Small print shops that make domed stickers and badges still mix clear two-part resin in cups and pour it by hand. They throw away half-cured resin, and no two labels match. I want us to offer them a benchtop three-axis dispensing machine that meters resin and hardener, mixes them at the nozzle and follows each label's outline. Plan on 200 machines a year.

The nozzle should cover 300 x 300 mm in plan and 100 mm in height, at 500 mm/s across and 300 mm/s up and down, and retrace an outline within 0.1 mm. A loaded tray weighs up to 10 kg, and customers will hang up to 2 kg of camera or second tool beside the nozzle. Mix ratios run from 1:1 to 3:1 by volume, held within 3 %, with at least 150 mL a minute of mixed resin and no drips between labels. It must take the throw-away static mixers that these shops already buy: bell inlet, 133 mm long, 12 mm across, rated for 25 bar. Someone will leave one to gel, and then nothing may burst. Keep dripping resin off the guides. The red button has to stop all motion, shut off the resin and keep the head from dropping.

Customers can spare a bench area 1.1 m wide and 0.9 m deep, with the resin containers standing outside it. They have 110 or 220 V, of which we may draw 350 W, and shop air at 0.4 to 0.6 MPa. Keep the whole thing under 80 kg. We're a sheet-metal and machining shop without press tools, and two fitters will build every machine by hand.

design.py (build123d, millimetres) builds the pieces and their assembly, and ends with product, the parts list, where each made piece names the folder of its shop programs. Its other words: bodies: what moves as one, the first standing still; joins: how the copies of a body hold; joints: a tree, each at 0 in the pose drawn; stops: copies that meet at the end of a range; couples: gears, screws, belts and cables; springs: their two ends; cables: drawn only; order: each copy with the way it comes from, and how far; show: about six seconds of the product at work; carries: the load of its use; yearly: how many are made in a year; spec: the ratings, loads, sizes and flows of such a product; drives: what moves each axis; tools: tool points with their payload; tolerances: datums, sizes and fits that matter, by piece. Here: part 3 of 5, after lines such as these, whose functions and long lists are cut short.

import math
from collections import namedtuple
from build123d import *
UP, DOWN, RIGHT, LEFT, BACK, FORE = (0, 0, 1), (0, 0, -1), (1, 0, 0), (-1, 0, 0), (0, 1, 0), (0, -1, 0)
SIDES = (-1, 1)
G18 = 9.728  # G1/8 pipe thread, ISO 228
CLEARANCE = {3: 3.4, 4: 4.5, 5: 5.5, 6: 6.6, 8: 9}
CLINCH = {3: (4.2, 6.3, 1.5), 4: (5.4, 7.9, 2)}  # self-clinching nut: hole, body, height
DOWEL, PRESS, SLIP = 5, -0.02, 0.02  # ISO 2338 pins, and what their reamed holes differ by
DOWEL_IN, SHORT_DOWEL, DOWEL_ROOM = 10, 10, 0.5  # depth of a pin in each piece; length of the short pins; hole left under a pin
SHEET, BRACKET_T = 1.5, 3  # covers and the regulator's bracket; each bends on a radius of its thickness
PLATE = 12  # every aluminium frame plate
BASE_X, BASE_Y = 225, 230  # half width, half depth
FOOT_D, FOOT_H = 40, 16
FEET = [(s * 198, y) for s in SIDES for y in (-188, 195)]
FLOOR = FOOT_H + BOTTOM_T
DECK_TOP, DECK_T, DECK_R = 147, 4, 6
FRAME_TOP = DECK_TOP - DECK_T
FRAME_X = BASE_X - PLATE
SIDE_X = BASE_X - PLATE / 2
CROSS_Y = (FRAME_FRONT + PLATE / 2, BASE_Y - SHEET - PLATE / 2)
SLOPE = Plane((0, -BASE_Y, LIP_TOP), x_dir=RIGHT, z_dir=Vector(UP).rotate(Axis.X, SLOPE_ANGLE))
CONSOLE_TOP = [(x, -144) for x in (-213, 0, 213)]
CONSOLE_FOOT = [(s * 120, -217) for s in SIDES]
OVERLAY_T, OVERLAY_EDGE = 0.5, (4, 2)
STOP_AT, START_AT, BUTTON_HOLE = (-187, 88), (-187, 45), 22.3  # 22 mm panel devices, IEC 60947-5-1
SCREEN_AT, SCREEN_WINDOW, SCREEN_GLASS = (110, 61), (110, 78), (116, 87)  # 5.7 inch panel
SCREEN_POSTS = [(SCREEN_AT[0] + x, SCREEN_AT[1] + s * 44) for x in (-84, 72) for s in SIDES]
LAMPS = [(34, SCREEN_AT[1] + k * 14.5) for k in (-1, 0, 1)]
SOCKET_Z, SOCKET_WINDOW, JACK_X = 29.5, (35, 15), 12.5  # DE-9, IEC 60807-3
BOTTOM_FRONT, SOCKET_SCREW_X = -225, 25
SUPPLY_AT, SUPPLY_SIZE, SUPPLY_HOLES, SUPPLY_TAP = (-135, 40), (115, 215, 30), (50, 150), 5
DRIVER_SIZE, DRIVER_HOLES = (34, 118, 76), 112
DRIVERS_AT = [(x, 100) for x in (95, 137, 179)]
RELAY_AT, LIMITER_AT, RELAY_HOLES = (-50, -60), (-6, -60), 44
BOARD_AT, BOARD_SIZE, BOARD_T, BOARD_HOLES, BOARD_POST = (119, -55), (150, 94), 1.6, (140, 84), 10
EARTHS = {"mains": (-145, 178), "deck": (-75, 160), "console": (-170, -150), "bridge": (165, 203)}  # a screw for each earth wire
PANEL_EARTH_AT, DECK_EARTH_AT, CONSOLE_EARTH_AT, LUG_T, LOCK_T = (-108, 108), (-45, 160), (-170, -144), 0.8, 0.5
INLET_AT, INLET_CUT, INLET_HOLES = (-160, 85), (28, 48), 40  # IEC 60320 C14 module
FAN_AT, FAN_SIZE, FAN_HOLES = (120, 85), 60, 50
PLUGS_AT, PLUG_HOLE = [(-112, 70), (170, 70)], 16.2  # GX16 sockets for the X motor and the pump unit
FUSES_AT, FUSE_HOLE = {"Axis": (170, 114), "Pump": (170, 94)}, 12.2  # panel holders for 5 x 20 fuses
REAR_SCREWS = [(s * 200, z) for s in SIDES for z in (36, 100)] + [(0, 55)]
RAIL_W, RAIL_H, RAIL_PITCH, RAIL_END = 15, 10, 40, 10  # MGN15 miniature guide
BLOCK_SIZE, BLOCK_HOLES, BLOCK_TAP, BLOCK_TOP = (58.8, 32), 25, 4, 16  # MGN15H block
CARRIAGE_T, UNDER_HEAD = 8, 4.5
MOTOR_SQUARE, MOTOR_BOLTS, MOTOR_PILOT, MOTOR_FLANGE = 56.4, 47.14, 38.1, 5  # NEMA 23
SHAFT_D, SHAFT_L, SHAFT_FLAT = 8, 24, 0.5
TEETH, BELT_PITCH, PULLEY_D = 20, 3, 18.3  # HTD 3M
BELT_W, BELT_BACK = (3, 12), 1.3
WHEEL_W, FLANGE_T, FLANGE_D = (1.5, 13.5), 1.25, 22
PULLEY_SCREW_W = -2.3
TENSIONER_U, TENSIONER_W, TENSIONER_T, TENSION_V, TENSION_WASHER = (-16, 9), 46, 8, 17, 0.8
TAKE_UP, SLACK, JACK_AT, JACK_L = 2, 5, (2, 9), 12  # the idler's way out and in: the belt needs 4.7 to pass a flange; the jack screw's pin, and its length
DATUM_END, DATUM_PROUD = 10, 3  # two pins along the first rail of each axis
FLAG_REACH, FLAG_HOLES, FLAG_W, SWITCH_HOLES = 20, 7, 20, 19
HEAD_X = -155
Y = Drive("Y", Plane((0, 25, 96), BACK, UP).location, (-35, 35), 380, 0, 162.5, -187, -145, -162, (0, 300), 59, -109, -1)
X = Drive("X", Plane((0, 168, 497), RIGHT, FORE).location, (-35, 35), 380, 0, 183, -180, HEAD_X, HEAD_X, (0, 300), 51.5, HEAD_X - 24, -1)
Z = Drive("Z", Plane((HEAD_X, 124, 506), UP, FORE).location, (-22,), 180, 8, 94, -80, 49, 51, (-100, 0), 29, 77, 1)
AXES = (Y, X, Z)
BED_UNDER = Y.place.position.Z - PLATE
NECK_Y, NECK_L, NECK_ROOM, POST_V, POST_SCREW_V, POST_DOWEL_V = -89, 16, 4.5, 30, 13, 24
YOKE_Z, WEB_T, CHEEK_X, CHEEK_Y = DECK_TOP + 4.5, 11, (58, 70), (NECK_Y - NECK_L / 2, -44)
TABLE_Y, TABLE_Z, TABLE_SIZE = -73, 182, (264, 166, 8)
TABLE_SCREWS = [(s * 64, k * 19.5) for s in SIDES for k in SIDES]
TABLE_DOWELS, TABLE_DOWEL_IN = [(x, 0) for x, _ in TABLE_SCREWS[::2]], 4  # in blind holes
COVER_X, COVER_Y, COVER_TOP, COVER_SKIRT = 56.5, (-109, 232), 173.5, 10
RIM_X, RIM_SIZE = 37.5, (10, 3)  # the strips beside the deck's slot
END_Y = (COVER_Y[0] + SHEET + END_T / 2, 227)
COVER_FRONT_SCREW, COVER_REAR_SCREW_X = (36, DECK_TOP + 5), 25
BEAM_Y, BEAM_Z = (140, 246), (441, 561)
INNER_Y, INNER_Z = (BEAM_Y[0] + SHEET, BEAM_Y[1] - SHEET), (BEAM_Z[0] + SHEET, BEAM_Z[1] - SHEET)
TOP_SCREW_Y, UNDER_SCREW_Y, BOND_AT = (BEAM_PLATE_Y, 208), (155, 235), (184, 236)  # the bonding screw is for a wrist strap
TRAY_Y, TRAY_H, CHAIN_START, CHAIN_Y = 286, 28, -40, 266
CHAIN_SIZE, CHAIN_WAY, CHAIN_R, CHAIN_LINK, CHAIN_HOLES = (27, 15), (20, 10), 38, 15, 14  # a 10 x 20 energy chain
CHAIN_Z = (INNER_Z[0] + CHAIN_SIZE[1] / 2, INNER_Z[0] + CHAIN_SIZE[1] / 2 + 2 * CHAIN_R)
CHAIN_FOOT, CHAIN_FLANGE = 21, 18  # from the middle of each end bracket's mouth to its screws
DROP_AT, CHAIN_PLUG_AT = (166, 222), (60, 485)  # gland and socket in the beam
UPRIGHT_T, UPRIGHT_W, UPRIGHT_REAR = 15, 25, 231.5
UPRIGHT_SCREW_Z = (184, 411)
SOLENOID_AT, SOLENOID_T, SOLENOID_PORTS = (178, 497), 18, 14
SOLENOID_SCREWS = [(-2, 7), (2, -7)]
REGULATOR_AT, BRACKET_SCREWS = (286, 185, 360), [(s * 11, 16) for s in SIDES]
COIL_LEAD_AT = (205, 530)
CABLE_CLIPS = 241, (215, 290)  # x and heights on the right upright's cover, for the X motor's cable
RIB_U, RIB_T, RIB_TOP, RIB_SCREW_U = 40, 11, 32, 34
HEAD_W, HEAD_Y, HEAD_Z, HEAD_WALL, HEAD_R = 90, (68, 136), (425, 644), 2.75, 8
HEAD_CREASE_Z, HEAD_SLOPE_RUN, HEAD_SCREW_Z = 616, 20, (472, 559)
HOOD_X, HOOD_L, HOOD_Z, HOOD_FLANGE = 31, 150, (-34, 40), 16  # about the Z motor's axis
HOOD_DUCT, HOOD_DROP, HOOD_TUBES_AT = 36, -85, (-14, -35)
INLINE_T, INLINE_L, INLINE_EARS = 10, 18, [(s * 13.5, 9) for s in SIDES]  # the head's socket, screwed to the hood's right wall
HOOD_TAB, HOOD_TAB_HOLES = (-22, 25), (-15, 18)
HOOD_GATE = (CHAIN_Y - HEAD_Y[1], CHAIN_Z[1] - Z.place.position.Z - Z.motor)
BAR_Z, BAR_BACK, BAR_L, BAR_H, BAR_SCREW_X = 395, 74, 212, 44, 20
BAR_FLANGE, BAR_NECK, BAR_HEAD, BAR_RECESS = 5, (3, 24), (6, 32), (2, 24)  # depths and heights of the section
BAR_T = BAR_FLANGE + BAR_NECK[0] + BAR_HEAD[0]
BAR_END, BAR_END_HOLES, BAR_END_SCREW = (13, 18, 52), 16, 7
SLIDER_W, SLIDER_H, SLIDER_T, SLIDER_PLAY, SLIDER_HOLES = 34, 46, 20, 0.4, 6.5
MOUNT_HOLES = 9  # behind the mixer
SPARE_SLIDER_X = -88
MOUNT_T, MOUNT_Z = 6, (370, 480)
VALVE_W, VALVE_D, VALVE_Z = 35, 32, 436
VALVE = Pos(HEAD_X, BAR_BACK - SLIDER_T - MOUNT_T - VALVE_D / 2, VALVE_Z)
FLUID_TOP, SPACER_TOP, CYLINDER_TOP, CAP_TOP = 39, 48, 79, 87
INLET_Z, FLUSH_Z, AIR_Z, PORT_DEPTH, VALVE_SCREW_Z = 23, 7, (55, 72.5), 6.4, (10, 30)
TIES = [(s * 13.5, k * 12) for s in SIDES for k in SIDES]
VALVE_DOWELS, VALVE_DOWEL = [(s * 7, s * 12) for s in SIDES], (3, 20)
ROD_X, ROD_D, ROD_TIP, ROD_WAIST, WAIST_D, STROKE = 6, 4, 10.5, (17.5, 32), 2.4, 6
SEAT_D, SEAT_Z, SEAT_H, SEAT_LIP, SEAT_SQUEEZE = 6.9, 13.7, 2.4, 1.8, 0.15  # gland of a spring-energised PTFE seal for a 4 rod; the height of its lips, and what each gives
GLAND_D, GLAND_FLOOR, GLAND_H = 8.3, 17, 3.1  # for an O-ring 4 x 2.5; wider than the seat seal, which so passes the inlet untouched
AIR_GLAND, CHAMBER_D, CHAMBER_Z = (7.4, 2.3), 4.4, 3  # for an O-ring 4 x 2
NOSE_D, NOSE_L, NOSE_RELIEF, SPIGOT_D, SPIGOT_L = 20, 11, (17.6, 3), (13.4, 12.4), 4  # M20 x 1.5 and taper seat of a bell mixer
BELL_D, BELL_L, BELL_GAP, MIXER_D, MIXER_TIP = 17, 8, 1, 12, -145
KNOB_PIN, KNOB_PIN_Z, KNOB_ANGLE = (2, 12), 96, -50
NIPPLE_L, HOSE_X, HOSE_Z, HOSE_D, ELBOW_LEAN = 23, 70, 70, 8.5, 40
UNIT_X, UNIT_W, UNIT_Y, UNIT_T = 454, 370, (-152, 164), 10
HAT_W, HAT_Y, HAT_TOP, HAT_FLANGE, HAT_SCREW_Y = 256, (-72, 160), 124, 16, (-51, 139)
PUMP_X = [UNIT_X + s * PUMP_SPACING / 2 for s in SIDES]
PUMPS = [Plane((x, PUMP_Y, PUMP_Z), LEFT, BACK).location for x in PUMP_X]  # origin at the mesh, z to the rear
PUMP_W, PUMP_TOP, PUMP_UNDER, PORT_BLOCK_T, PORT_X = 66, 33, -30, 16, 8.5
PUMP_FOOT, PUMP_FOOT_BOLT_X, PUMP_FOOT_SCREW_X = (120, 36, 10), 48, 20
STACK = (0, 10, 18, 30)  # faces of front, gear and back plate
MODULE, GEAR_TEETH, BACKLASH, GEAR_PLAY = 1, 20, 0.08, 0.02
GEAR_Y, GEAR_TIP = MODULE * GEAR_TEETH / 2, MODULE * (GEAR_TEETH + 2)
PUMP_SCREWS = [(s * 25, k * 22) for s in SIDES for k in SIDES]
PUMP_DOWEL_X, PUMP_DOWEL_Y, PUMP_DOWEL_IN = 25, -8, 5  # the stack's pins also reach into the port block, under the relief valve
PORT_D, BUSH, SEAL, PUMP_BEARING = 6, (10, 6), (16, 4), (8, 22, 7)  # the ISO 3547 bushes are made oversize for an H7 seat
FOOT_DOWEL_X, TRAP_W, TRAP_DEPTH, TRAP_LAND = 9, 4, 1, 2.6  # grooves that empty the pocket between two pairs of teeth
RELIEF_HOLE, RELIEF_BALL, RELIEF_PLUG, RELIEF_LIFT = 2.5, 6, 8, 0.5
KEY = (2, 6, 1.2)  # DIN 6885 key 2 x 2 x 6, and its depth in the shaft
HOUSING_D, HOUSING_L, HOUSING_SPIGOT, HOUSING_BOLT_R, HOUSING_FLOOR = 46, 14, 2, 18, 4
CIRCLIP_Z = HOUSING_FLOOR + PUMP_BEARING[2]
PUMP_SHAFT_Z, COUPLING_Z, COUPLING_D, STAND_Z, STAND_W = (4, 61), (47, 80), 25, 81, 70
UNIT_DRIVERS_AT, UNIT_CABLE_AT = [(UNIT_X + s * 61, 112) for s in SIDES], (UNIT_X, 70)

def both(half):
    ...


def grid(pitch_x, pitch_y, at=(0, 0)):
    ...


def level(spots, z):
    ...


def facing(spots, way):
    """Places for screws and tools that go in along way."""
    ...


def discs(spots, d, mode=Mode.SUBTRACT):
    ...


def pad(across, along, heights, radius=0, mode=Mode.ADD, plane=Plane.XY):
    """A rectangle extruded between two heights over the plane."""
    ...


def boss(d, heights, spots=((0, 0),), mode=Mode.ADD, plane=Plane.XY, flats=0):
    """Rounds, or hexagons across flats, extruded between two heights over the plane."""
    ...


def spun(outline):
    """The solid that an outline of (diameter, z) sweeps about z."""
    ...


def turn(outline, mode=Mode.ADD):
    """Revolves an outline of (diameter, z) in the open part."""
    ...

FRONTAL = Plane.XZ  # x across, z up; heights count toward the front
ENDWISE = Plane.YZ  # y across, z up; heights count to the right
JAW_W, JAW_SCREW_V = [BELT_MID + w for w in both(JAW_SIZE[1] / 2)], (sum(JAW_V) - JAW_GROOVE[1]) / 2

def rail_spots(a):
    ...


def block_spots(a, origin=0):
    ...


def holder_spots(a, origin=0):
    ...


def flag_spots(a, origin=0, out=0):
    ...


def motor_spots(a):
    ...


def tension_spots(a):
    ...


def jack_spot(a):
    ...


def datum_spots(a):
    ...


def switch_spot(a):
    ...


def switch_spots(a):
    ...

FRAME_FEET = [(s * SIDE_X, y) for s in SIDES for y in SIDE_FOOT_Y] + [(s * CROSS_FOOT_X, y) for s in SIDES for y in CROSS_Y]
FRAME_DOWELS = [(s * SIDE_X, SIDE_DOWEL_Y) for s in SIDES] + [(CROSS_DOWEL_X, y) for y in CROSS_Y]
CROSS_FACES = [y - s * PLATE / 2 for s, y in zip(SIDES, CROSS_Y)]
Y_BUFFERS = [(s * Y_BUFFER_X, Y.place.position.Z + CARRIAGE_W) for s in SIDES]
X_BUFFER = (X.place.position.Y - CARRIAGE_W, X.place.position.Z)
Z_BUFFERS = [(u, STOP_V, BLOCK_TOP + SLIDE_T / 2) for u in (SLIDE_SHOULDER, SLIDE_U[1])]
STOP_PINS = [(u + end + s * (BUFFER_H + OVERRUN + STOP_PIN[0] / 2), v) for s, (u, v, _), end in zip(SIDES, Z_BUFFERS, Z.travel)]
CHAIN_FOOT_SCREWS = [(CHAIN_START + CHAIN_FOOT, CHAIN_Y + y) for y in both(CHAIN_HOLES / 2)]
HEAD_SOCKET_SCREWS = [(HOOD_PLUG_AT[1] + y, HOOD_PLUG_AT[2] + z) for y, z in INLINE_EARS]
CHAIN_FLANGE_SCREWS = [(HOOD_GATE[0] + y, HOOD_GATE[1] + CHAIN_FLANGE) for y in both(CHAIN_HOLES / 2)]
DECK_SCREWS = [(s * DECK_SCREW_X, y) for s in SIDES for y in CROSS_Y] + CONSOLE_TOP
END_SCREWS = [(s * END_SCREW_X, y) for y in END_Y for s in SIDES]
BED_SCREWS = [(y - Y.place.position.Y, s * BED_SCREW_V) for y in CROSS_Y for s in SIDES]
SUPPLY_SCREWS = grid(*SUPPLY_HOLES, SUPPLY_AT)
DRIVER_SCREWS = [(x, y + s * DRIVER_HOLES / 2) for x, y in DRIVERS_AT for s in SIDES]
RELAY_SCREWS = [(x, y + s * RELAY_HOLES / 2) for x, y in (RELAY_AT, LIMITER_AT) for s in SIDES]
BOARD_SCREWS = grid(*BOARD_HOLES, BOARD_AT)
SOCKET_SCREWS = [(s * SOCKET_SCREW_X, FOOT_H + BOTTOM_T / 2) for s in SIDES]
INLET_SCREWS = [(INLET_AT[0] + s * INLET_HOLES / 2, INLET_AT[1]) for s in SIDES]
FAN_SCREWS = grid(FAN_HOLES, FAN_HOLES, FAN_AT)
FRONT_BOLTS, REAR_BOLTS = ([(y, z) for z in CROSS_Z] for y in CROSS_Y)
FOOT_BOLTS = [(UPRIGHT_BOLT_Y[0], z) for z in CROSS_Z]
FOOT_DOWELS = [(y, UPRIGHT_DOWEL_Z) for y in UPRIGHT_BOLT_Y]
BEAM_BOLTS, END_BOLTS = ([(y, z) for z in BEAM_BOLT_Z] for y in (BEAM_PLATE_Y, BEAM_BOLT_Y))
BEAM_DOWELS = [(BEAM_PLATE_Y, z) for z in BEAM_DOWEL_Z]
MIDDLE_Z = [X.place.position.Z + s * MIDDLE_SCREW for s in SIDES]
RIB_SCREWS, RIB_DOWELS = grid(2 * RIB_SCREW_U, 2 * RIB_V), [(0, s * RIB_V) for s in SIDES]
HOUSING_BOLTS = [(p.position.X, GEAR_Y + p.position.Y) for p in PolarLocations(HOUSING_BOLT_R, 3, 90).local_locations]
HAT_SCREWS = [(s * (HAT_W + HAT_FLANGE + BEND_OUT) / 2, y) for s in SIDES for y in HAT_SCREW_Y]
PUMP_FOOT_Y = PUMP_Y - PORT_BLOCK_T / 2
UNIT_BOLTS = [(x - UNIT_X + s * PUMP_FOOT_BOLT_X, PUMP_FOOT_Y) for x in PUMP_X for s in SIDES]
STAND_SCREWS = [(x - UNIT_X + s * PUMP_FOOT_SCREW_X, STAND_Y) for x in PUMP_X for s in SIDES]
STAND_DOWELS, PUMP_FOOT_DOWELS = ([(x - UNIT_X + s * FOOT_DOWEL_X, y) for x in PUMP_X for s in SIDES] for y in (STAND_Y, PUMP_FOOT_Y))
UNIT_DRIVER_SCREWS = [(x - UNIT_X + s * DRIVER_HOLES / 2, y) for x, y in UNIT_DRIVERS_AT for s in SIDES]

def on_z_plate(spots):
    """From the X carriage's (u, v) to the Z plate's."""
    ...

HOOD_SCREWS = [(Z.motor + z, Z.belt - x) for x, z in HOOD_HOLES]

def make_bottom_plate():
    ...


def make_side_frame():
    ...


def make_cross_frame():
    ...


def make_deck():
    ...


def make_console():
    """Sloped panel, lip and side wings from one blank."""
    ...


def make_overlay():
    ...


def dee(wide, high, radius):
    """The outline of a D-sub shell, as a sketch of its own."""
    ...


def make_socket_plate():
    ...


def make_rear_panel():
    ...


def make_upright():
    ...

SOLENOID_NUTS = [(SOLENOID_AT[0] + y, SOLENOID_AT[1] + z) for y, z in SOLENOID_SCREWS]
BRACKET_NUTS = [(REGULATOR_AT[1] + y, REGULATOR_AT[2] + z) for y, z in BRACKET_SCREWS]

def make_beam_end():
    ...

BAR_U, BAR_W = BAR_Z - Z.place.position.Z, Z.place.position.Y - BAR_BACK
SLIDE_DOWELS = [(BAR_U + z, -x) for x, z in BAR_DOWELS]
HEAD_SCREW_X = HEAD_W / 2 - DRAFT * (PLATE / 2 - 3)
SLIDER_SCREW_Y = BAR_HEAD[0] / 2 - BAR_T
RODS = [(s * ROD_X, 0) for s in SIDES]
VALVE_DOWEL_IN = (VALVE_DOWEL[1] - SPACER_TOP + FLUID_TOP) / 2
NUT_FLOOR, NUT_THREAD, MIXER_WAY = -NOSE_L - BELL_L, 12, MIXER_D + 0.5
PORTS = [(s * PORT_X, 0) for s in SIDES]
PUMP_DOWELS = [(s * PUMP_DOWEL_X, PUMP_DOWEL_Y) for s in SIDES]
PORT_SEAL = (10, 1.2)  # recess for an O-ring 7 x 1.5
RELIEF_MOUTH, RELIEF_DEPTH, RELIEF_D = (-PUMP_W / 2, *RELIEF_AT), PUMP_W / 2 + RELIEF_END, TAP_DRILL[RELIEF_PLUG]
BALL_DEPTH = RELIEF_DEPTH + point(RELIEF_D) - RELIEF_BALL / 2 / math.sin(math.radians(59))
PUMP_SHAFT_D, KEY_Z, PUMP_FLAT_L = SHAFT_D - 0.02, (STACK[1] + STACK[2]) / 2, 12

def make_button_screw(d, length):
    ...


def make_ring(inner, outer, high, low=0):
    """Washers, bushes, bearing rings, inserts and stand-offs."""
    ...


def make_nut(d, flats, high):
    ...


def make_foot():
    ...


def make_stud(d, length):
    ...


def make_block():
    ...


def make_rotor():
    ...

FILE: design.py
def make_belt(a):
    with BuildPart() as p:
        with BuildSketch(Plane.XY.offset(BELT_W[0])):
            SlotCenterToCenter(a.motor - a.idler, PULLEY_D + 2 * BELT_BACK)
            SlotCenterToCenter(a.motor - a.idler, PULLEY_D, mode=Mode.SUBTRACT)
        extrude(amount=BELT_W[1] - BELT_W[0])
    return p.part


def make_home_switch():
    with BuildPart() as p:
        pad(both(13), both(6.7), (0, 3), 2)
        for s in SIDES:
            pad(both(3.5), (s * 2.5, s * 6.7), (3, 13))
        boss(3.2, (0, 3), [(s * SWITCH_HOLES / 2, 0) for s in SIDES], Mode.SUBTRACT)
    return p.part


CHAIN_T = (CHAIN_SIZE[1] - CHAIN_WAY[1]) / 2


def chain_end():
    """The last link, in the open part: the leads pass along x and leave it at x = 0, over a comb for their ties."""
    (wide, high), (way_w, way_h) = CHAIN_SIZE, CHAIN_WAY
    pad((-CHAIN_LINK, 0), both(wide / 2), both(high / 2))
    pad((-CHAIN_LINK, 0), both(way_w / 2), both(way_h / 2), mode=Mode.SUBTRACT)
    for k in (-1, 0, 1):
        pad((0, 12), [k * way_w / 3 + y for y in both(2)], (-high / 2, -way_h / 2))


def make_chain_foot():
    with BuildPart() as p:
        chain_end()
        for s in SIDES:
            pad((0, CHAIN_FOOT), (s * (CHAIN_WAY[0] / 2 + 1), s * CHAIN_SIZE[0] / 2), (-CHAIN_SIZE[1] / 2, -CHAIN_WAY[1] / 2))
        pad((CHAIN_FOOT - 5, CHAIN_FOOT + 5), both(CHAIN_SIZE[0] / 2), (-CHAIN_SIZE[1] / 2, -CHAIN_WAY[1] / 2))
        boss(CLEARANCE[3], both(CHAIN_SIZE[1] / 2), [(CHAIN_FOOT, y) for y in both(CHAIN_HOLES / 2)], Mode.SUBTRACT)
    return p.part


def make_chain_flange():
    with BuildPart() as p:
        chain_end()
        pad((-CHAIN_T, 0), both(CHAIN_SIZE[0] / 2), (CHAIN_SIZE[1] / 2, CHAIN_FLANGE + 5))
        boss(CLEARANCE[3], (-CHAIN_T, 0), [(y, CHAIN_FLANGE) for y in both(CHAIN_HOLES / 2)], Mode.SUBTRACT, ENDWISE)
    return p.part


COUPLING_SCREW_Z = (COUPLING_Z[0] + 7, COUPLING_Z[1] - 6)


def make_coupling():
    low, high = COUPLING_Z
    with BuildPart() as p:
        turn([(SHAFT_D + 0.02, low), (COUPLING_D, low), (COUPLING_D, low + 12), (COUPLING_D - 2, low + 12), (COUPLING_D - 2, high - 11), (COUPLING_D, high - 11), (COUPLING_D, high), (SHAFT_D + 0.02, high)])
        boss(4, (0, COUPLING_D), [(0, z) for z in COUPLING_SCREW_Z], Mode.SUBTRACT, ENDWISE)
    return p.part


def make_key():
    with BuildPart() as p:
        with BuildSketch(ENDWISE.offset(SHAFT_D / 2 - KEY[2])):
            with Locations((0, KEY_Z)):
                SlotOverall(KEY[1], KEY[0], rotation=90)
        extrude(amount=KEY[0])
    return p.part


def make_lip_seal():
    outer, wide = SEAL
    with BuildPart() as p:
        turn([(outer, 0), (outer, wide), (9, wide), (PUMP_SHAFT_D, 1.2), (PUMP_SHAFT_D, 0.6), (10.5, 0.3), (10.5, wide - 1.2), (outer - 2.4, wide - 1.2), (outer - 2.4, 0)])
    return p.part


# ================================================================ bought units: electrics
def make_supply():
    wide, long, high = SUPPLY_SIZE
    with BuildPart() as p:
        pad(both(wide / 2), both(long / 2), (0, high), 1)
        pad((-48, 48), (long / 2 - 14, long / 2), (high - 10, high), mode=Mode.SUBTRACT)  # terminal strip
        boss(56, (high - 2, high), [(0, -55)], Mode.SUBTRACT)  # fan
        boss(4, (0, SUPPLY_TAP), grid(*SUPPLY_HOLES), Mode.SUBTRACT)
    return p.part


def make_driver():
    wide, long, high = DRIVER_SIZE
    with BuildPart() as p:
        pad(both(wide / 2), both(long / 2 + 1), (0, 3))
        pad(both(wide / 2), both(long / 2 - 9), (3, high - 10))
        pad((-5, 5), both(45), (high - 10, high))  # plug-in terminals
        for z in range(10, high - 16, 9):
            pad((-wide / 2, 6 - wide / 2), both(long / 2), (z, z + 5), mode=Mode.SUBTRACT)  # fins
        boss(CLEARANCE[4], (0, 3), [(0, s * DRIVER_HOLES / 2) for s in SIDES], Mode.SUBTRACT)
    return p.part


RELAY_H = 30


def make_relay():
    """Also the case of the inrush limiter."""
    with BuildPart() as p:
        pad(both(14), both(26), (0, 2), 3)
        pad(both(14), both(16), (2, RELAY_H), 1)
        boss(CLEARANCE[3], (0, 2), [(0, s * RELAY_HOLES / 2) for s in SIDES], Mode.SUBTRACT)
    return p.part


def make_controller():
    with BuildPart() as p:
        with BuildSketch():
            Rectangle(*BOARD_SIZE)
            discs(grid(*BOARD_HOLES), 3.2)
        extrude(amount=BOARD_T)
    return p.part


def make_board_post():
    with BuildPart() as p:
        boss(5.5, (0, BOARD_POST), flats=6)
        boss(3, (-6, 0))
        boss(3, (BOARD_POST - 8, BOARD_POST), mode=Mode.SUBTRACT)
    return p.part


def make_earth_lug():
    with BuildPart() as p:
        boss(8.5, (0, LUG_T))
        pad((-16, 0), both(2), (0, LUG_T))
        pad((-16, -8), both(2), (0, 4), 0.5)
        boss(4.3, (0, LUG_T), mode=Mode.SUBTRACT)
    return p.part


INLET_DEPTH = 45


def make_inlet():
    with BuildPart() as p:
        pad(both(24), both(29), (-2, 0), 4)
        pad(both(INLET_CUT[0] / 2), both(INLET_CUT[1] / 2), (0, INLET_DEPTH), 1)
        pad(both(12.2), (-21, -5), (-2, 15), 2, Mode.SUBTRACT)  # C14 mouth
        for x, y in ((-7, -15), (7, -15), (0, -11)):
            pad((x - 1, x + 1), (y - 2, y + 2), (2, 15))
        pad(both(10), (9, 21), (-6, -2), 1)  # rocker
        pad(both(11), (-2, 5), (-3, -2), 1)  # fuse drawer
        boss(CLEARANCE[3], (-2, 0), [(s * INLET_HOLES / 2, 0) for s in SIDES], Mode.SUBTRACT)
    return p.part


FAN_T = 15


def make_fan():
    with BuildPart() as p:
        with BuildSketch():
            RectangleRounded(FAN_SIZE, FAN_SIZE, 4)
            Circle(28.5, mode=Mode.SUBTRACT)
            Circle(14)
            with PolarLocations(21, 7):
                Rectangle(18, 3, rotation=20)
            discs(grid(FAN_HOLES, FAN_HOLES), 3.2)
        extrude(amount=FAN_T)
    return p.part


def make_round_socket():
    with BuildPart() as p:
        turn([(0, -4), (13, -4), (13, -10), (16, -10), (16, -2), (19, -2), (19, 0), (16, 0), (16, 10), (0, 10)])
    return p.part


PLUG_END = -38


def make_round_plug():
    with BuildPart() as p:
        turn([(0, -10), (16, -10), (16, -3), (18.5, -3), (18.5, -13), (15, -13), (15, -30), (11, PLUG_END), (0, PLUG_END)])
    return p.part


FUSE_BACK = 32


def make_fuse_holder():
    with BuildPart() as p:
        turn([(0, -10), (12, -10), (13, -3), (15, -3), (15, 0), (12, 0), (12, 10), (10, 10), (10, FUSE_BACK), (0, FUSE_BACK)])
        pad(both(4), both(0.6), (-10, -8.5), mode=Mode.SUBTRACT)
    return p.part


def make_inline_socket():
    with BuildPart() as p:
        pad(both(INLINE_T / 2), both(9.5), (-7, INLINE_L), 1)
        pad(both(INLINE_T / 2), both(17.5), (4, 14), 1)
        boss(3, both(INLINE_T / 2), INLINE_EARS, Mode.SUBTRACT, ENDWISE)
        pad(both(3.6), both(8.1), (-7, 0), mode=Mode.SUBTRACT)
        pad(both(1.6), (0, 9.5), (-4, -1.5), mode=Mode.SUBTRACT)  # window for the latch
    return p.part


def make_inline_plug():
    with BuildPart() as p:
        pad(both(3.6), both(8.1), (-7, 0))
        pad(both(4.5), both(8.5), (-INLINE_L, -7), 1)
        with BuildSketch(ENDWISE):
            Polygon((8.1, -4), (8.5, -4), (8.1, -2), align=None)
        extrude(amount=1.5, both=True)
    return p.part


def make_data_socket():
    with BuildPart() as p:
        pad(both(15.4), both(6.25), (-4.5, 0), 1)
        pad(both(9), both(5), (-10, -4.5), 1)
        extrude(dee(17.4, 8, 1.8), 6, dir=UP)
        boss(1.1, (1, 6), [(2.77 * k, 1.42) for k in range(-2, 3)] + [(2.77 * (k + 0.5), -1.42) for k in range(-2, 2)], Mode.SUBTRACT)
        boss(3, (-4.5, 0), [(s * JACK_X, 0) for s in SIDES], Mode.SUBTRACT)
    return p.part


def make_jack_screw():
    with BuildPart() as p:
        boss(5, (0, 4.5), flats=6)
        boss(3, (-6, 0))
        boss(2.8, (1, 4.5), mode=Mode.SUBTRACT)
    return p.part


SCREEN_POST, SCREEN_BACK = 8, -16


def make_screen():
    """Glass, frame and carrier board with the three status lamps, in the sloped panel's coordinates."""
    x, y = SCREEN_AT
    around = lambda wide, high: ((x - wide / 2, x + wide / 2), (y - high / 2, y + high / 2))
    with BuildPart() as p:
        pad(*around(*SCREEN_GLASS), (-SHEET - 0.2, 0), 1)
        pad(*around(128, 97), (-SCREEN_POST, -SHEET - 0.2))
        pad((x - 88, x + 76), (y - 48, y + 48), (-SCREEN_POST - BOARD_T, -SCREEN_POST), 2)
        pad(*around(100, 60), (SCREEN_BACK, -SCREEN_POST))
        boss(3, (-SCREEN_POST, 0), LAMPS)
        boss(CLEARANCE[3], (-SCREEN_POST - BOARD_T, -SCREEN_POST), SCREEN_POSTS, Mode.SUBTRACT)
    return p.part


BUTTON_BACK = -36


def make_button_body(bezel, high, way):
    with BuildPart() as p:
        turn([(0, BUTTON_BACK), (20, BUTTON_BACK), (20, -16), (22, -16), (22, 0), (bezel, 0), (bezel, high - 1), (bezel - 2, high), (way, high), (way, -8), (0, -8)])
    return p.part


def make_stop_knob():
    with BuildPart() as p:
        turn([(0, -8), (15, -8), (15, 15), (33, 16), (36, 18), (36, 24), (34, 26), (22, 27.5), (0, 28)])
    return p.part


def make_start_cap():
    with BuildPart() as p:
        turn([(0, -8), (20, -8), (20, 3), (19, 3.5), (0, 3.5)])
    return p.part


# ================================================================ bought units: air and resin. A port's face is z = 0.
PORT_STUB = 5


def stub(way):
    return [(way, -PORT_STUB), (G18 - 1, -PORT_STUB), (G18, 0.5 - PORT_STUB), (G18, 0)]


def make_nipple():
    with BuildPart() as p:
        turn([*stub(4), (11, 0), (11, 2), (10, 2), (10, 14), (12, 14), (12, NIPPLE_L), (4, NIPPLE_L)])
        boss(12, (7, 12), flats=6)
        boss(4, (7, 12), mode=Mode.SUBTRACT)
    return p.part


SWIVEL_Z, FERRULE_D, FERRULE_L, STRAIGHT_END = (16, 29), 11, 27, 63


def swivel_nut():
    boss(14, SWIVEL_Z, flats=6)
    boss(12, (SWIVEL_Z[0], NIPPLE_L), mode=Mode.SUBTRACT)
    boss(4, SWIVEL_Z, mode=Mode.SUBTRACT)


def ferrule(end):
    return [(4, end - FERRULE_L), (FERRULE_D - 2, end - FERRULE_L), (FERRULE_D, end - FERRULE_L + 2), (FERRULE_D, end - 2), (FERRULE_D - 1, end), (4, end)]


def make_straight_hose_end():
    with BuildPart() as p:
        swivel_nut()
        turn([(4, SWIVEL_Z[1]), (9, SWIVEL_Z[1]), (9, STRAIGHT_END - FERRULE_L), (4, STRAIGHT_END - FERRULE_L)])
        turn(ferrule(STRAIGHT_END))
    return p.part


def make_bent_hose_end():
    reach, rise = HOSE_X - VALVE_W / 2, HOSE_Z - INLET_Z
    with BuildPart() as p:
        with BuildLine(ENDWISE) as pipe:
            FilletPolyline((0, SWIVEL_Z[1]), (0, reach), (rise - FERRULE_L, reach), radius=14)
        with BuildSketch(Plane.XY.offset(SWIVEL_Z[1])):
            Circle(3.7)
            Circle(2, mode=Mode.SUBTRACT)
        sweep(path=pipe.line)
        swivel_nut()
        with Locations(Plane((0, 0, reach), z_dir=BACK)):
            add(spun(ferrule(rise)))
    return p.part


COCK_STEM = 19.5


def make_cock():
    with BuildPart() as p:
        turn([*stub(4), (10, 0), (10, 3), (13, 3), (15, 5), (15, 27), (10, 27), (10, 44), (11, 44), (11, 49), (8, 51), (4, 51)])
        boss(13, (27, 35), flats=6)
        boss(8, (0, 13), [(0, COCK_STEM)], plane=FRONTAL)
        boss(4, (-PORT_STUB, 51), mode=Mode.SUBTRACT)
        boss(6, (0, 13), [(0, COCK_STEM)], Mode.SUBTRACT, FRONTAL)
        boss(8, both(4), [(0, COCK_STEM)], Mode.SUBTRACT, FRONTAL)
    return p.part

def make_cock_lever():
    with BuildPart() as p:
        boss(8, both(4), [(0, COCK_STEM)], plane=FRONTAL)
        boss(6, (0, 17), [(0, COCK_STEM)], plane=FRONTAL)
        pad(both(3.5), (COCK_STEM - 4, COCK_STEM + 16), (15, 16.5), 2, plane=FRONTAL)
        pad(both(4.5), (COCK_STEM + 13, COCK_STEM + 39), (14, 18.5), 4, plane=FRONTAL)
    return p.part


ELBOW_OUT, ELBOW_UP = 10, 18


def make_air_elbow():
    riser = Plane((0, 0, ELBOW_OUT), z_dir=BACK)
    with BuildPart() as p:
        turn([(0, -3.5), (5, -3.5), (5, 0), (7.5, 0), (7.5, ELBOW_OUT + 3), (6, ELBOW_OUT + 4), (0, ELBOW_OUT + 4)])
        boss(8, (0, 3), flats=6)
        with Locations(riser):
            add(spun([(0, 0), (7, 0), (7, 6), (10, 8), (10, ELBOW_UP - 3), (7, ELBOW_UP - 3), (7, ELBOW_UP - 1.5), (10, ELBOW_UP - 1.5), (10, ELBOW_UP), (0, ELBOW_UP)]))
        boss(2.4, (-3.5, ELBOW_OUT + 1), mode=Mode.SUBTRACT)
        boss(4, (0, ELBOW_UP), mode=Mode.SUBTRACT, plane=riser)
    return p.part


FITTING_L = 16


def make_push_fitting(tube):
    body = max(tube + 6, 11)
    with BuildPart() as p:
        turn([*stub(tube - 2), (body, 0), (body, FITTING_L - 4), (tube + 2.5, FITTING_L - 4), (tube + 2.5, FITTING_L - 2), (body + 0.5, FITTING_L - 2), (body + 0.5, FITTING_L), (tube, FITTING_L), (tube, 3), (tube - 2, 3)])
        boss(body, (0, 5), flats=6)
        boss(tube - 2, (0, 3), mode=Mode.SUBTRACT)
        boss(tube, (3, 5), mode=Mode.SUBTRACT)
    return p.part


def make_silencer():
    with BuildPart() as p:
        turn([*stub(0), (10, 0), (10, 4), (8, 14), (0, 15)])
        boss(12, (0, 4), flats=6)
    return p.part


SOLENOID_D = 27
SOLENOID_FRONT = [(SOLENOID_T / 2, -SOLENOID_D / 2, k * SOLENOID_PORTS) for k in (-1, 0, 1)]
SOLENOID_REAR = [(SOLENOID_T / 2, SOLENOID_D / 2, s * 8) for s in SIDES]


def ports(spots, way):
    with Locations(*facing(spots, way)):
        Cylinder(G18 / 2, PORT_DEPTH, align=(Align.CENTER, Align.CENTER, Align.MAX), mode=Mode.SUBTRACT)


def make_solenoid_valve():
    with BuildPart() as p:
        pad((0, SOLENOID_T), both(SOLENOID_D / 2), (-27, 22), 1)
        ports(SOLENOID_FRONT, BACK)
        ports(SOLENOID_REAR, FORE)
        boss(3.2, (0, SOLENOID_T), SOLENOID_SCREWS, Mode.SUBTRACT, ENDWISE)
    return p.part


def make_solenoid_coil():
    with BuildPart() as p:
        pad((0.2, SOLENOID_T), both(SOLENOID_D / 2), (22, 39), 1)
        boss(12, (39, 40), [(SOLENOID_T / 2, 0)])
        pad((0.2, SOLENOID_T), both(SOLENOID_D / 2), (40, 63), 2)
        boss(12, (63, 68), [(SOLENOID_T / 2, 0)])
    return p.part


REGULATOR_PORT_Z, REGULATOR_PORT = -19, 19


def make_regulator():
    with BuildPart() as p:
        turn([(0, -33), (24, -33), (32, -27), (32, 0), (28, 0), (28, 12), (22, 12), (22, 15), (0, 15)])
        boss(17, both(REGULATOR_PORT), [(0, REGULATOR_PORT_Z)], plane=FRONTAL)
        boss(15, both(REGULATOR_PORT), [(0, REGULATOR_PORT_Z)], plane=ENDWISE)
        with BuildSketch(Plane.XY.offset(15)):
            Circle(12.5)
            with PolarLocations(13.2, 12):
                Circle(1.6, mode=Mode.SUBTRACT)
        extrude(amount=25)
        for way in (BACK, FORE, LEFT):
            ports([Vector(0, 0, REGULATOR_PORT_Z) - Vector(way) * REGULATOR_PORT], way)
    return p.part


def make_gauge():
    with BuildPart() as p:
        turn([*stub(0), (10, 0), (10, 6), (34, 6), (37, 8), (37, 30), (34, 30), (34, 28), (0, 28)])
        pad(both(6), both(6), (0, 6))
    return p.part


def make_seat_seal():
    """A U of PTFE that opens toward the inlet."""
    top, lip, inner, outer = SEAT_H - 0.2, SEAT_LIP, ROD_D - 2 * SEAT_SQUEEZE, SEAT_D + 2 * SEAT_SQUEEZE
    with BuildPart() as p:
        turn([(ROD_D + 0.1, 0), (SEAT_D - 0.3, 0), (SEAT_D - 0.3, 0.8), (outer, lip - 0.3), (outer, lip + 0.2), (outer - 0.3, top), (SEAT_D - 0.7, top), (SEAT_D - 1, 0.9),
              (ROD_D + 1, 0.9), (ROD_D + 0.7, top), (inner + 0.3, top), (inner, lip + 0.2), (inner, lip - 0.3), (ROD_D + 0.1, 0.8)])
    return p.part


def make_mixer():
    rim, (wide, narrow) = -NOSE_L - BELL_GAP, SPIGOT_D
    seat = lambda depth: (wide + (narrow - wide) * depth / SPIGOT_L, -NOSE_L - depth)
    with BuildPart() as p:
        turn([seat(BELL_GAP), (BELL_D, rim), (BELL_D, NUT_FLOOR), (MIXER_D, NUT_FLOOR), (MIXER_D, MIXER_TIP + 28), (9, MIXER_TIP + 11), (4, MIXER_TIP),
              (2, MIXER_TIP), (6.5, MIXER_TIP + 11), (9, MIXER_TIP + 28), (9, NUT_FLOOR + 1), seat(SPIGOT_L + BELL_GAP)])
    return p.part


# ================================================================ where the repeated pieces stand: piece, then group, then places
def within(frame, places):
    return [frame * place for place in places]


def flat(spots, z):
    return [Pos(x, y, z) for x, y in spots]


def on_axes(places, label="", axes=AXES):
    return {a.name + label: within(a.place, places(a)) for a in axes}


def on_pumps(places, label=""):
    return {name + label: within(frame, places) for name, frame in zip("AB", PUMPS)}


def inward(x, spots, sides=SIDES):
    """Screws that go in from both sides of the machine."""
    return [place for s in sides for place in facing([(s * x, y, z) for y, z in spots], (-s, 0, 0))]


def port(at, out):
    """A fitting's place: z out of the port, and y up where it can be."""
    return Plane(at, Vector(UP).cross(Vector(out)) if out[2] == 0 else RIGHT, out).location


REAR = Plane((0, BASE_Y, 0), RIGHT, FORE).location
BEAM_REAR = Plane((0, BEAM_Y[1], 0), RIGHT, FORE).location
SOCKET = Plane((0, BOTTOM_FRONT, SOCKET_Z), RIGHT, FORE).location
PANEL = SLOPE.location
BAR = Pos(HEAD_X, BAR_BACK, BAR_Z)
HOOD = Pos(HEAD_X - Z.belt, HEAD_Y[1], Z.place.position.Z + Z.motor)
CHAIN_ENDS = Pos(CHAIN_START, CHAIN_Y, CHAIN_Z[0]), HOOD * Pos(-HOOD_X, *HOOD_GATE)
KNOB = VALVE * Rot(0, 0, KNOB_ANGLE)
OUTSIDE = BASE_X + UPRIGHT_W
SOLENOID, REGULATOR = Pos(OUTSIDE, *SOLENOID_AT), Pos(*REGULATOR_AT)
UNIT = Pos(UNIT_X, 0, 0)
SPINDLE = Pos(0, GEAR_Y, 0) * Rot(0, 0, 90)  # a pump's drive line, with the flats up
PUMP_MOTOR = SPINDLE * Pos(0, 0, STAND_Z + PLATE) * Rot(180, 0, 0)
UPRIGHT_X, BOARD_Z = BASE_X + UPRIGHT_T / 2, FLOOR + BOARD_POST
FLAT_R = SHAFT_D / 2 - SHAFT_FLAT
HOSE_PORTS = {"valve": within(VALVE, [port((s * VALVE_W / 2, 0, INLET_Z), (s, 0, 0)) for s in SIDES]), **on_pumps([Plane((PORT_X, PUMP_TOP, -PORT_BLOCK_T / 2), z_dir=BACK).location])}
GLANDS = {"tray": facing([(*DROP_AT, BEAM_Z[0])], UP)[0], "unit": facing([(UNIT_CABLE_AT[0], HAT_Y[1], UNIT_CABLE_AT[1])], FORE)[0]}
TUBE_GATE = HOOD * facing([(HOOD_TUBES_AT[0], HOOD_L, HOOD_TUBES_AT[1])], FORE)[0]
COCK = VALVE * port((VALVE_W / 2, 0, FLUSH_Z), RIGHT)
motor_place = lambda a: [Pos(a.motor, a.belt, -PLATE)]
idler_place = lambda w: lambda a: [Pos(a.idler, a.belt, w)]
holder_place = lambda a: [Pos(a.holder, a.belt, 0)]
rail_places = lambda a: [Pos(0, v, 0) for v in a.rails]
block_places = lambda a: [Pos(a.block, v, 0) for v in a.rails]
relief_place = lambda depth, way: on_pumps(facing([Vector(RELIEF_MOUTH) + (depth, 0, 0)], way))
PLUGS = {"Motor": REAR * Pos(*PLUGS_AT[0]), "Pump": REAR * Pos(*PLUGS_AT[1]), "Chain": BEAM_REAR * Pos(*CHAIN_PLUG_AT)}
EARTH_POINTS = {  # z stands off the metal, and each lug's wire leaves along -x
    "base": [Pos(*at, FLOOR) * Rot(0, 0, 180 if name == "bridge" else 0) for name, at in EARTHS.items()], "rear": [REAR * Pos(*PANEL_EARTH_AT, SHEET)],
    **{name: [Plane((*at, z), RIGHT, DOWN).location] for name, at, z in (("console", CONSOLE_EARTH_AT, FRAME_TOP - SHEET), ("deck", DECK_EARTH_AT, FRAME_TOP), ("beam", BOND_AT, INNER_Z[1] - CLINCH[4][2]))}}


def on_earths(z, *names):
    return {name: [place * Pos(0, 0, z) for place in EARTH_POINTS[name]] for name in names or EARTH_POINTS}


SPOTS = {
    "Foot": {"base": facing(level(FEET, FOOT_H), UP)},
    "Frame screw": {"base": facing(level(FRAME_FEET, FOOT_H), UP)},
    "Side screw": {"base": inward(BASE_X, FRONT_BOLTS)},
    "Upright screw": {name: inward(BASE_X + UPRIGHT_T, FOOT_BOLTS + END_BOLTS, [s]) for name, s in zip(("left", "right"), SIDES)},
    "Tie screw": {name: inward(BASE_X + UPRIGHT_T, REAR_BOLTS + BEAM_BOLTS, [s]) for name, s in zip(("left", "right"), SIDES)},
    "Beam dowel": {"beam": inward(FRAME_X - 8, BEAM_DOWELS)},
    "Dowel": {
        "base": inward(FRAME_X + 2, FOOT_DOWELS), "floor": flat(FRAME_DOWELS, FLOOR - DOWEL_IN), "bed": flat([(0, y) for y in CROSS_Y], BED_UNDER - DOWEL_IN),
        "saddle": flat([(s * POST_DOWEL_V, NECK_Y) for s in SIDES], YOKE_Z - DOWEL_IN), "carriage": within(X.place * Pos(X.block, 0, 0), flat(RIB_DOWELS, RIB_TOP - DOWEL_IN)),
        "slide": within(Z.place, flat(SLIDE_DOWELS, BAR_W - DOWEL_IN)), "stand": within(UNIT, facing(level(STAND_DOWELS, UNIT_T + DOWEL_IN), UP)),
        **on_axes(lambda a: facing([(*jack_spot(a), 0)], UP), " jack")},
    "Short dowel": {**on_axes(lambda a: flat(datum_spots(a), DATUM_PROUD - SHORT_DOWEL)), "table": within(Pos(0, TABLE_Y, TABLE_Z), flat(TABLE_DOWELS, TABLE_DOWEL_IN - SHORT_DOWEL))},
    "Deck screw": {"deck": flat(DECK_SCREWS, DECK_TOP), "mount": within(BAR, facing([(0, -SLIDER_T - MOUNT_T, k * MOUNT_HOLES) for k in SIDES], BACK)),
                   "valve": within(VALVE, facing([(0, VALVE_D / 2 + MOUNT_T, z) for z in VALVE_SCREW_Z], FORE))},
    "End bar screw": {"deck": facing(level(END_SCREWS, FRAME_TOP), UP)},
    "Cover screw": {
        "console": facing(level(CONSOLE_FOOT, FOOT_H - SHEET), UP), "rear": facing([(x, BASE_Y, z) for x, z in REAR_SCREWS], FORE),
        "drivers": flat(DRIVER_SCREWS, FLOOR + 3), "earth": flat(EARTHS.values(), FLOOR + LOCK_T + LUG_T),
        "Y cover": facing([(s * COVER_FRONT_SCREW[0], COVER_Y[0], COVER_FRONT_SCREW[1]) for s in SIDES], BACK),
        "middle": facing([(s * SIDE_X, BEAM_Y[0], z) for s in SIDES for z in MIDDLE_Z], BACK),
        "uprights": [place for y, way in ((BEAM_Y[0], BACK), (UPRIGHT_REAR + SHEET, FORE)) for place in facing([(s * UPRIGHT_X, y, z) for s in SIDES for z in UPRIGHT_SCREW_Z], way)],
        "bracket": inward(OUTSIDE + BRACKET_T, BRACKET_NUTS, [1]), "unit drivers": within(UNIT, flat(UNIT_DRIVER_SCREWS, UNIT_T + 3)), "unit cover": within(UNIT, flat(HAT_SCREWS, UNIT_T + SHEET))},
    "Small screw": {
        "socket": facing([(x, BOTTOM_FRONT - SHEET, z) for x, z in SOCKET_SCREWS], BACK), "relay": flat(RELAY_SCREWS, FLOOR + 2), "board": flat(BOARD_SCREWS, BOARD_Z + BOARD_T),
        "screen": within(PANEL, facing(level(SCREEN_POSTS, -SCREEN_POST - BOARD_T), UP)), "inlet": within(REAR, facing(level(INLET_SCREWS, -2), UP)),
        "Y cover": flat([(s * COVER_REAR_SCREW_X, END_Y[1]) for s in SIDES], COVER_TOP), "beam top": flat([(s * SIDE_X, y) for s in SIDES for y in TOP_SCREW_Y], BEAM_Z[1]),
        "tray": facing([(s * SIDE_X, y, BEAM_Z[0]) for s in SIDES for y in UNDER_SCREW_Y], UP),
        "head cover": within(Pos(HEAD_X, 0, 0), inward(HEAD_SCREW_X, [(HEAD_Y[1] - PLATE / 2, z) for z in HEAD_SCREW_Z])),
        "hood": within(Z.place, facing(level(HOOD_SCREWS, -PLATE - SHEET), UP)) + within(HOOD, facing([(-HOOD_X, -PLATE / 2, z) for z in HOOD_TAB_HOLES], RIGHT)),
        "chain foot": flat(CHAIN_FOOT_SCREWS, INNER_Z[0] + CHAIN_T), "chain flange": within(HOOD, facing([(-HOOD_X - CHAIN_T, y, z) for y, z in CHAIN_FLANGE_SCREWS], RIGHT)),
        "head socket": within(HOOD, inward(HOOD_X, HEAD_SOCKET_SCREWS, [1])),
        **on_axes(lambda a: flat(switch_spots(a), 3), " switch"), **on_axes(lambda a: facing(flag_spots(a, out=SHEET), FORE), " flag")},
    "Supply screw": {"supply": facing(level(SUPPLY_SCREWS, FOOT_H), UP), "bar": within(BAR, inward(BAR_L / 2 + 8, [((BAR_RECESS[0] - BAR_T) / 2, k * BAR_END_SCREW) for k in SIDES]))},
    "Clinch nut M4": {"console": facing(level(CONSOLE_TOP, FRAME_TOP - SHEET), UP), "beam": facing([(*BOND_AT, INNER_Z[1])], UP), "upright": facing([(OUTSIDE - SHEET, y, z) for y, z in BRACKET_NUTS], RIGHT)},
    "Clinch nut M3": {"rear": within(REAR, flat(INLET_SCREWS, SHEET)), "upright": facing([(OUTSIDE - SHEET, y, z) for y, z in SOLENOID_NUTS], RIGHT),
                      "tray": facing(level(CHAIN_FOOT_SCREWS, BEAM_Z[0]), UP), "hood": within(HOOD, facing([(SHEET - HOOD_X, y, z) for y, z in CHAIN_FLANGE_SCREWS], LEFT))},
    "Screen post": {"console": within(PANEL, facing(level(SCREEN_POSTS, 0), UP))},
    "Button nut": {"console": within(PANEL, facing(level([STOP_AT, START_AT], -SHEET), UP))},
    "Jack screw": {"socket": within(SOCKET, flat([(s * JACK_X, 0) for s in SIDES], SHEET))},
    "Fan screw": {"rear": within(REAR, facing(level(FAN_SCREWS, 0), UP))},
    **{f"{name} {piece}": {name: [place]} for name, place in PLUGS.items() for piece in ("socket", "plug")},
    "Socket nut": {name: [place * Pos(0, 0, SHEET)] for name, place in PLUGS.items()},
    **{f"{name} fuse holder": {"rear": within(REAR, flat([at], 0))} for name, at in FUSES_AT.items()}, "Fuse holder nut": {"rear": within(REAR, flat(FUSES_AT.values(), SHEET))},
    "Earth stud": on_earths(-SHEET, "rear", "console"), "Toothed washer": on_earths(0), "Earth lug": on_earths(LOCK_T),
    "Earth nut": on_earths(LOCK_T + LUG_T, "rear", "console", "beam"), "Earth screw": on_earths(LOCK_T + LUG_T, "deck"),
    "Board post": {"base": flat(BOARD_SCREWS, FLOOR)},
    "Slot rim": {"deck": flat([(s * RIM_X, 0) for s in SIDES], DECK_TOP)},
    "Cable clip": {"upright": [Plane((CABLE_CLIPS[0], UPRIGHT_REAR + SHEET, z), RIGHT, BACK).location for z in CABLE_CLIPS[1]]},
    "Driver": {"base": flat(DRIVERS_AT, FLOOR), "unit": [place * Rot(0, 0, 90) for place in flat(UNIT_DRIVERS_AT, UNIT_T)]},
    "Grommet": {"upright": facing([(OUTSIDE, *COIL_LEAD_AT)], LEFT), "hood": [TUBE_GATE]},
    "Cable gland": {name: [place] for name, place in GLANDS.items()}, "Gland nut": {name: [place * Pos(0, 0, -SHEET) * Rot(180, 0, 0)] for name, place in GLANDS.items()},
    # the three drives
    "Rail": on_axes(rail_places, axes=(Y, X)), "Block": on_axes(block_places, axes=(Y, X)), "Z rail": on_axes(rail_places, axes=[Z]), "Z block": on_axes(block_places, axes=[Z]),
    "Rail screw": on_axes(lambda a: flat(rail_spots(a), RAIL_H - 4.5)), "Clamp screw": on_axes(lambda a: flat(holder_spots(a), BLOCK_TOP + UNDER_HEAD)),
    "Block screw": on_axes(lambda a: flat(block_spots(a), BLOCK_TOP + UNDER_HEAD)),
    "Motor": on_axes(motor_place, axes=(Y, X)), "Rotor": on_axes(motor_place, axes=(Y, X)), "Z motor": on_axes(motor_place, axes=[Z]), "Z rotor": on_axes(motor_place, axes=[Z]),
    "Motor screw": {**on_axes(lambda a: facing(level(motor_spots(a), -PLATE - MOTOR_FLANGE), UP)), **on_pumps(flat(grid(MOTOR_BOLTS, MOTOR_BOLTS, (0, GEAR_Y)), STAND_Z + PLATE + MOTOR_FLANGE))},
    "Pulley": on_axes(lambda a: [Pos(a.motor, a.belt, 0)]),
    "Pulley screw": on_axes(lambda a: facing([(a.motor + FLAT_R + 5, a.belt, PULLEY_SCREW_W)], LEFT)),
    "Tensioner": on_axes(idler_place(-PLATE)), "Idler pin": on_axes(idler_place(0)), "Idler": on_axes(idler_place(0)), "Idler clip": on_axes(idler_place(WHEEL_W[1] + 0.15)),
    "Idler inner ring": on_axes(idler_place(0)),
    "Tension washer": on_axes(lambda a: facing(level(tension_spots(a), -PLATE - TENSIONER_T), UP)),
    "Tension screw": on_axes(lambda a: facing(level(tension_spots(a), -PLATE - TENSIONER_T - TENSION_WASHER), UP)),
    "Jack set screw": on_axes(lambda a: facing([Vector(jack_spot(a)) - (DOWEL / 2 + JACK_L, 0, PLATE + TENSIONER_T / 2)], RIGHT)),
    "Belt holder": on_axes(holder_place), "Belt jaw": on_axes(holder_place),
    "Jaw screw": on_axes(lambda a: [Pos(a.holder, a.belt + JAW_SCREW_V, BLOCK_TOP)]),
    "Buffer": {"Y": [place for y, way in zip(CROSS_FACES, (FORE, BACK)) for place in facing([(x, y, z) for x, z in Y_BUFFERS], way)],
               **{f"X {k}": facing([(s * FRAME_X, *X_BUFFER)], (s, 0, 0)) for k, s in enumerate(SIDES, 1)},
               "Z": [Z.place * facing([at], way)[0] for at, way in zip(Z_BUFFERS, (RIGHT, LEFT))]},
    "Stop pin": {"Z plate": within(Z.place, flat(STOP_PINS, -PLATE))},
    "Home switch": on_axes(lambda a: flat([switch_spot(a)], 0)),
    "Home flag": on_axes(lambda a: [Plane((a.flag, switch_spot(a)[1], 0), (a.home, 0, 0), (0, -a.home, 0)).location]),
    # table and head
    "Plate screw": {"bed": within(Y.place, flat(BED_SCREWS, 6.5 - PLATE)), "Z plate": within(Z.place, flat(on_z_plate(RIB_SCREWS), 6.5 - PLATE))},
    "Yoke screw": {"yoke": flat([(s * POST_SCREW_V, NECK_Y) for s in SIDES], YOKE_Z + WEB_T)},
    "Table screw": {"table": within(Pos(0, TABLE_Y, TABLE_Z), flat(TABLE_SCREWS, 2.7))},
    "Bar screw": {"bar": within(Z.place, flat([(BAR_U, s * BAR_SCREW_X) for s in SIDES], BAR_W + BAR_T - BAR_RECESS[0]))},
    "Bar end": {"bar": [BAR * Rot(0, angle, 0) * Pos(BAR_L / 2, 0, 0) for angle in (180, 0)]},
    "Long screw": {"spare": [BAR * facing([(SPARE_SLIDER_X, SLIDER_SCREW_Y, k * (BAR_HEAD[1] / 2 + 20))], (0, 0, -k))[0] for k in SIDES], **on_pumps(flat(HOUSING_BOLTS, STACK[3] + HOUSING_L))},
    "Set screw": {"slider": within(BAR, facing([(0, -SLIDER_T, 0)], BACK)), **on_pumps(within(SPINDLE, facing([(FLAT_R + 8, 0, z) for z in COUPLING_SCREW_Z], LEFT)))},
    # valve, air and resin
    **{piece: {"valve": within(VALVE, flat(RODS, z))} for piece, z in (("Seat seal", SEAT_Z), ("Rod seal", FLUID_TOP - GLAND_H / 2), ("Air seal", SPACER_TOP + AIR_GLAND[1] / 2))},
    "Valve dowel": {"valve": within(VALVE, flat(VALVE_DOWELS, FLUID_TOP - VALVE_DOWEL_IN))},
    "Knob pin": {"valve": within(KNOB, facing([(-KNOB_PIN[1] / 2, 0, KNOB_PIN_Z)], LEFT))},
    "Seal sleeve": {"valve": within(VALVE, flat(RODS, 0))}, "Valve rod": {"valve": within(VALVE, flat(RODS, 0))},
    "Valve screw": {"valve": within(VALVE, flat(TIES, CYLINDER_TOP + UNDER_HEAD))},
    "Air elbow": {"valve": [VALVE * port((VALVE_W / 2, 0, z), RIGHT) * Rot(0, 0, lean) for z, lean in zip(AIR_Z, (-ELBOW_LEAN, 0))]},
    "Nipple": HOSE_PORTS, "Bent hose end": {"valve": HOSE_PORTS["valve"]}, "Straight hose end": {name: HOSE_PORTS[name] for name in "AB"},
    "Solenoid screw": {"upright": inward(OUTSIDE + SOLENOID_T, SOLENOID_NUTS, [1])},
    "Silencer": {"solenoid": [SOLENOID * port(at, FORE) for at in SOLENOID_FRONT[::2]]},
    "Valve line fitting": {"solenoid": [SOLENOID * port(at, BACK) for at in SOLENOID_REAR]},
    "Air fitting": {"solenoid": [SOLENOID * port(SOLENOID_FRONT[1], FORE)], "regulator": [REGULATOR * port((0, s * REGULATOR_PORT, REGULATOR_PORT_Z), (0, s, 0)) for s in SIDES]},
    # the two pumps
    "Pump foot": {name: [Pos(x, PUMP_FOOT_Y, UNIT_T)] for name, x in zip("AB", PUMP_X)},
    "Foot dowel": {name: flat([(x + s * FOOT_DOWEL_X, PUMP_FOOT_Y) for s in SIDES], UNIT_T - DOWEL_IN) for name, x in zip("AB", PUMP_X)},
    "Pump dowel": on_pumps(flat(PUMP_DOWELS, -PUMP_DOWEL_IN)),
    "Relief plug": relief_place(0, RIGHT), "Relief spring": relief_place(RELIEF_PLUG, LEFT), "Relief ball": relief_place(BALL_DEPTH, RIGHT),
    "Stand screw": {"unit": within(UNIT, facing(level(STAND_SCREWS, 0), UP)), **{name: facing([(x + s * PUMP_FOOT_SCREW_X, PUMP_FOOT_Y, UNIT_T) for s in SIDES], UP) for name, x in zip("AB", PUMP_X)}},
    "Unit washer": {"unit": within(UNIT, flat(UNIT_BOLTS, UNIT_T + PUMP_FOOT[2]))}, "Unit bolt": {"unit": within(UNIT, flat(UNIT_BOLTS, UNIT_T + PUMP_FOOT[2] + 1.6))},
    **{piece: on_pumps([Pos()]) for piece in ("Port block", "Pump front plate", "Pump gear plate", "Pump back plate")},
    **{piece: on_pumps([SPINDLE]) for piece in ("Pump shaft", "Key", "Coupling")},
    **{piece: on_pumps([SPINDLE * Pos(0, 0, STACK[3] + HOUSING_FLOOR)]) for piece in ("Pump inner ring", "Pump outer ring")},
    "Circlip": on_pumps([Pos(0, GEAR_Y, STACK[3] + CIRCLIP_Z)]),
    "Port seal": on_pumps(flat(PORTS, -PORT_SEAL[1] / 2)), "Suction fitting": on_pumps(facing([(-PORT_X, 0, -PORT_BLOCK_T)], UP)),
    "Bush": {**on_pumps([Pos(0, GEAR_Y, STACK[1] - BUSH[1])], " front"), **on_pumps([Pos(0, GEAR_Y, STACK[2])], " back")},
    "Idle pin": on_pumps([Pos(0, -GEAR_Y, STACK[1] - BUSH[1])]), "Lip seal": on_pumps([Pos(0, GEAR_Y, STACK[2] + BUSH[1])]),
    "Drive gear": on_pumps([SPINDLE * Pos(0, 0, STACK[1] + GEAR_PLAY)]), "Idle gear": on_pumps([Pos(0, -GEAR_Y, STACK[1] + GEAR_PLAY) * Rot(0, 0, 180 / GEAR_TEETH)]),
    "Pump screw": on_pumps(flat(PUMP_SCREWS, STACK[3])), "Bearing housing": on_pumps([Pos(0, GEAR_Y, STACK[3])]),
    "Motor stand": on_pumps([Pos(0, GEAR_Y, STAND_Z + PLATE)]), "Pump motor": on_pumps([PUMP_MOTOR]), "Pump rotor": on_pumps([PUMP_MOTOR]),
}


def all_of(piece, shape):
    """Every copy of a repeated piece."""
    return [place * shape for places in SPOTS[piece].values() for place in places]


def belt_place(a):
    return a.place * Pos((a.motor + a.idler) / 2, a.belt, 0)


if __name__ == "__main__":
    side_frame, cross_frame, upright, beam_end, block, rotor = make_side_frame(), make_cross_frame(), make_upright(), make_beam_end(), make_block(), make_rotor()
    assembly = Compound(children=[
        Pos() * make_bottom_plate(),  # Bottom plate-1
        *[Pos(s * SIDE_X, 0, 0) * side_frame for s in SIDES],  # Side frame
        *[Pos(0, y, 0) * cross_frame for y in CROSS_Y],  # Cross frame
        Pos() * make_deck(),  # Deck-1
        Pos() * make_console(),  # Console-1
        PANEL * make_overlay(),  # Overlay-1
        SOCKET * make_socket_plate(),  # Socket plate-1
        REAR * make_rear_panel(),  # Rear panel-1
        *all_of("Foot", make_foot()),  # Foot
        PANEL * make_screen(),  # Touch screen-1
        PANEL * Pos(*STOP_AT, OVERLAY_T) * make_button_body(28, 9, 15),  # Stop switch-1
        PANEL * Pos(*STOP_AT, OVERLAY_T) * make_stop_knob(),  # Stop knob-1

        PANEL * Pos(*START_AT, OVERLAY_T) * make_button_body(26, 3, 20),  # Start switch-1
        PANEL * Pos(*START_AT, OVERLAY_T) * make_start_cap(),  # Start cap-1
        *all_of("Button nut", make_nut(22, 26, 4)),  # Button nut
        SOCKET * make_data_socket(),  # Data socket-1
        *all_of("Jack screw", make_jack_screw()),  # Jack screw
        Pos(*SUPPLY_AT, FLOOR) * make_supply(),  # Power supply-1
        *all_of("Driver", make_driver()),  # Driver
        Pos(*RELAY_AT, FLOOR) * make_relay(),  # Stop relay-1
        Pos(*LIMITER_AT, FLOOR) * make_relay(),  # Inrush limiter-1
        Pos(*BOARD_AT, BOARD_Z) * make_controller(),  # Controller-1
        *all_of("Board post", make_board_post()),  # Board post
        *all_of("Earth stud", make_stud(4, 8)),  # Earth stud
        *all_of("Toothed washer", make_ring(4.3, 8, LOCK_T)),  # Toothed washer
        *all_of("Earth lug", make_earth_lug()),  # Earth lug
        *all_of("Earth nut", make_nut(4, 7, 3.2)),  # Earth nut
        *all_of("Earth screw", make_button_screw(4, 6)),  # Earth screw
        REAR * Pos(*INLET_AT, 0) * make_inlet(),  # Mains inlet-1
        *all_of("Axis fuse holder", make_fuse_holder()),  # Axis fuse holder
        *all_of("Pump fuse holder", make_fuse_holder()),  # Pump fuse holder
        *all_of("Fuse holder nut", make_nut(12, 14, 2.5)),  # Fuse holder nut
        REAR * Pos(*FAN_AT, SHEET) * make_fan(),  # Fan-1
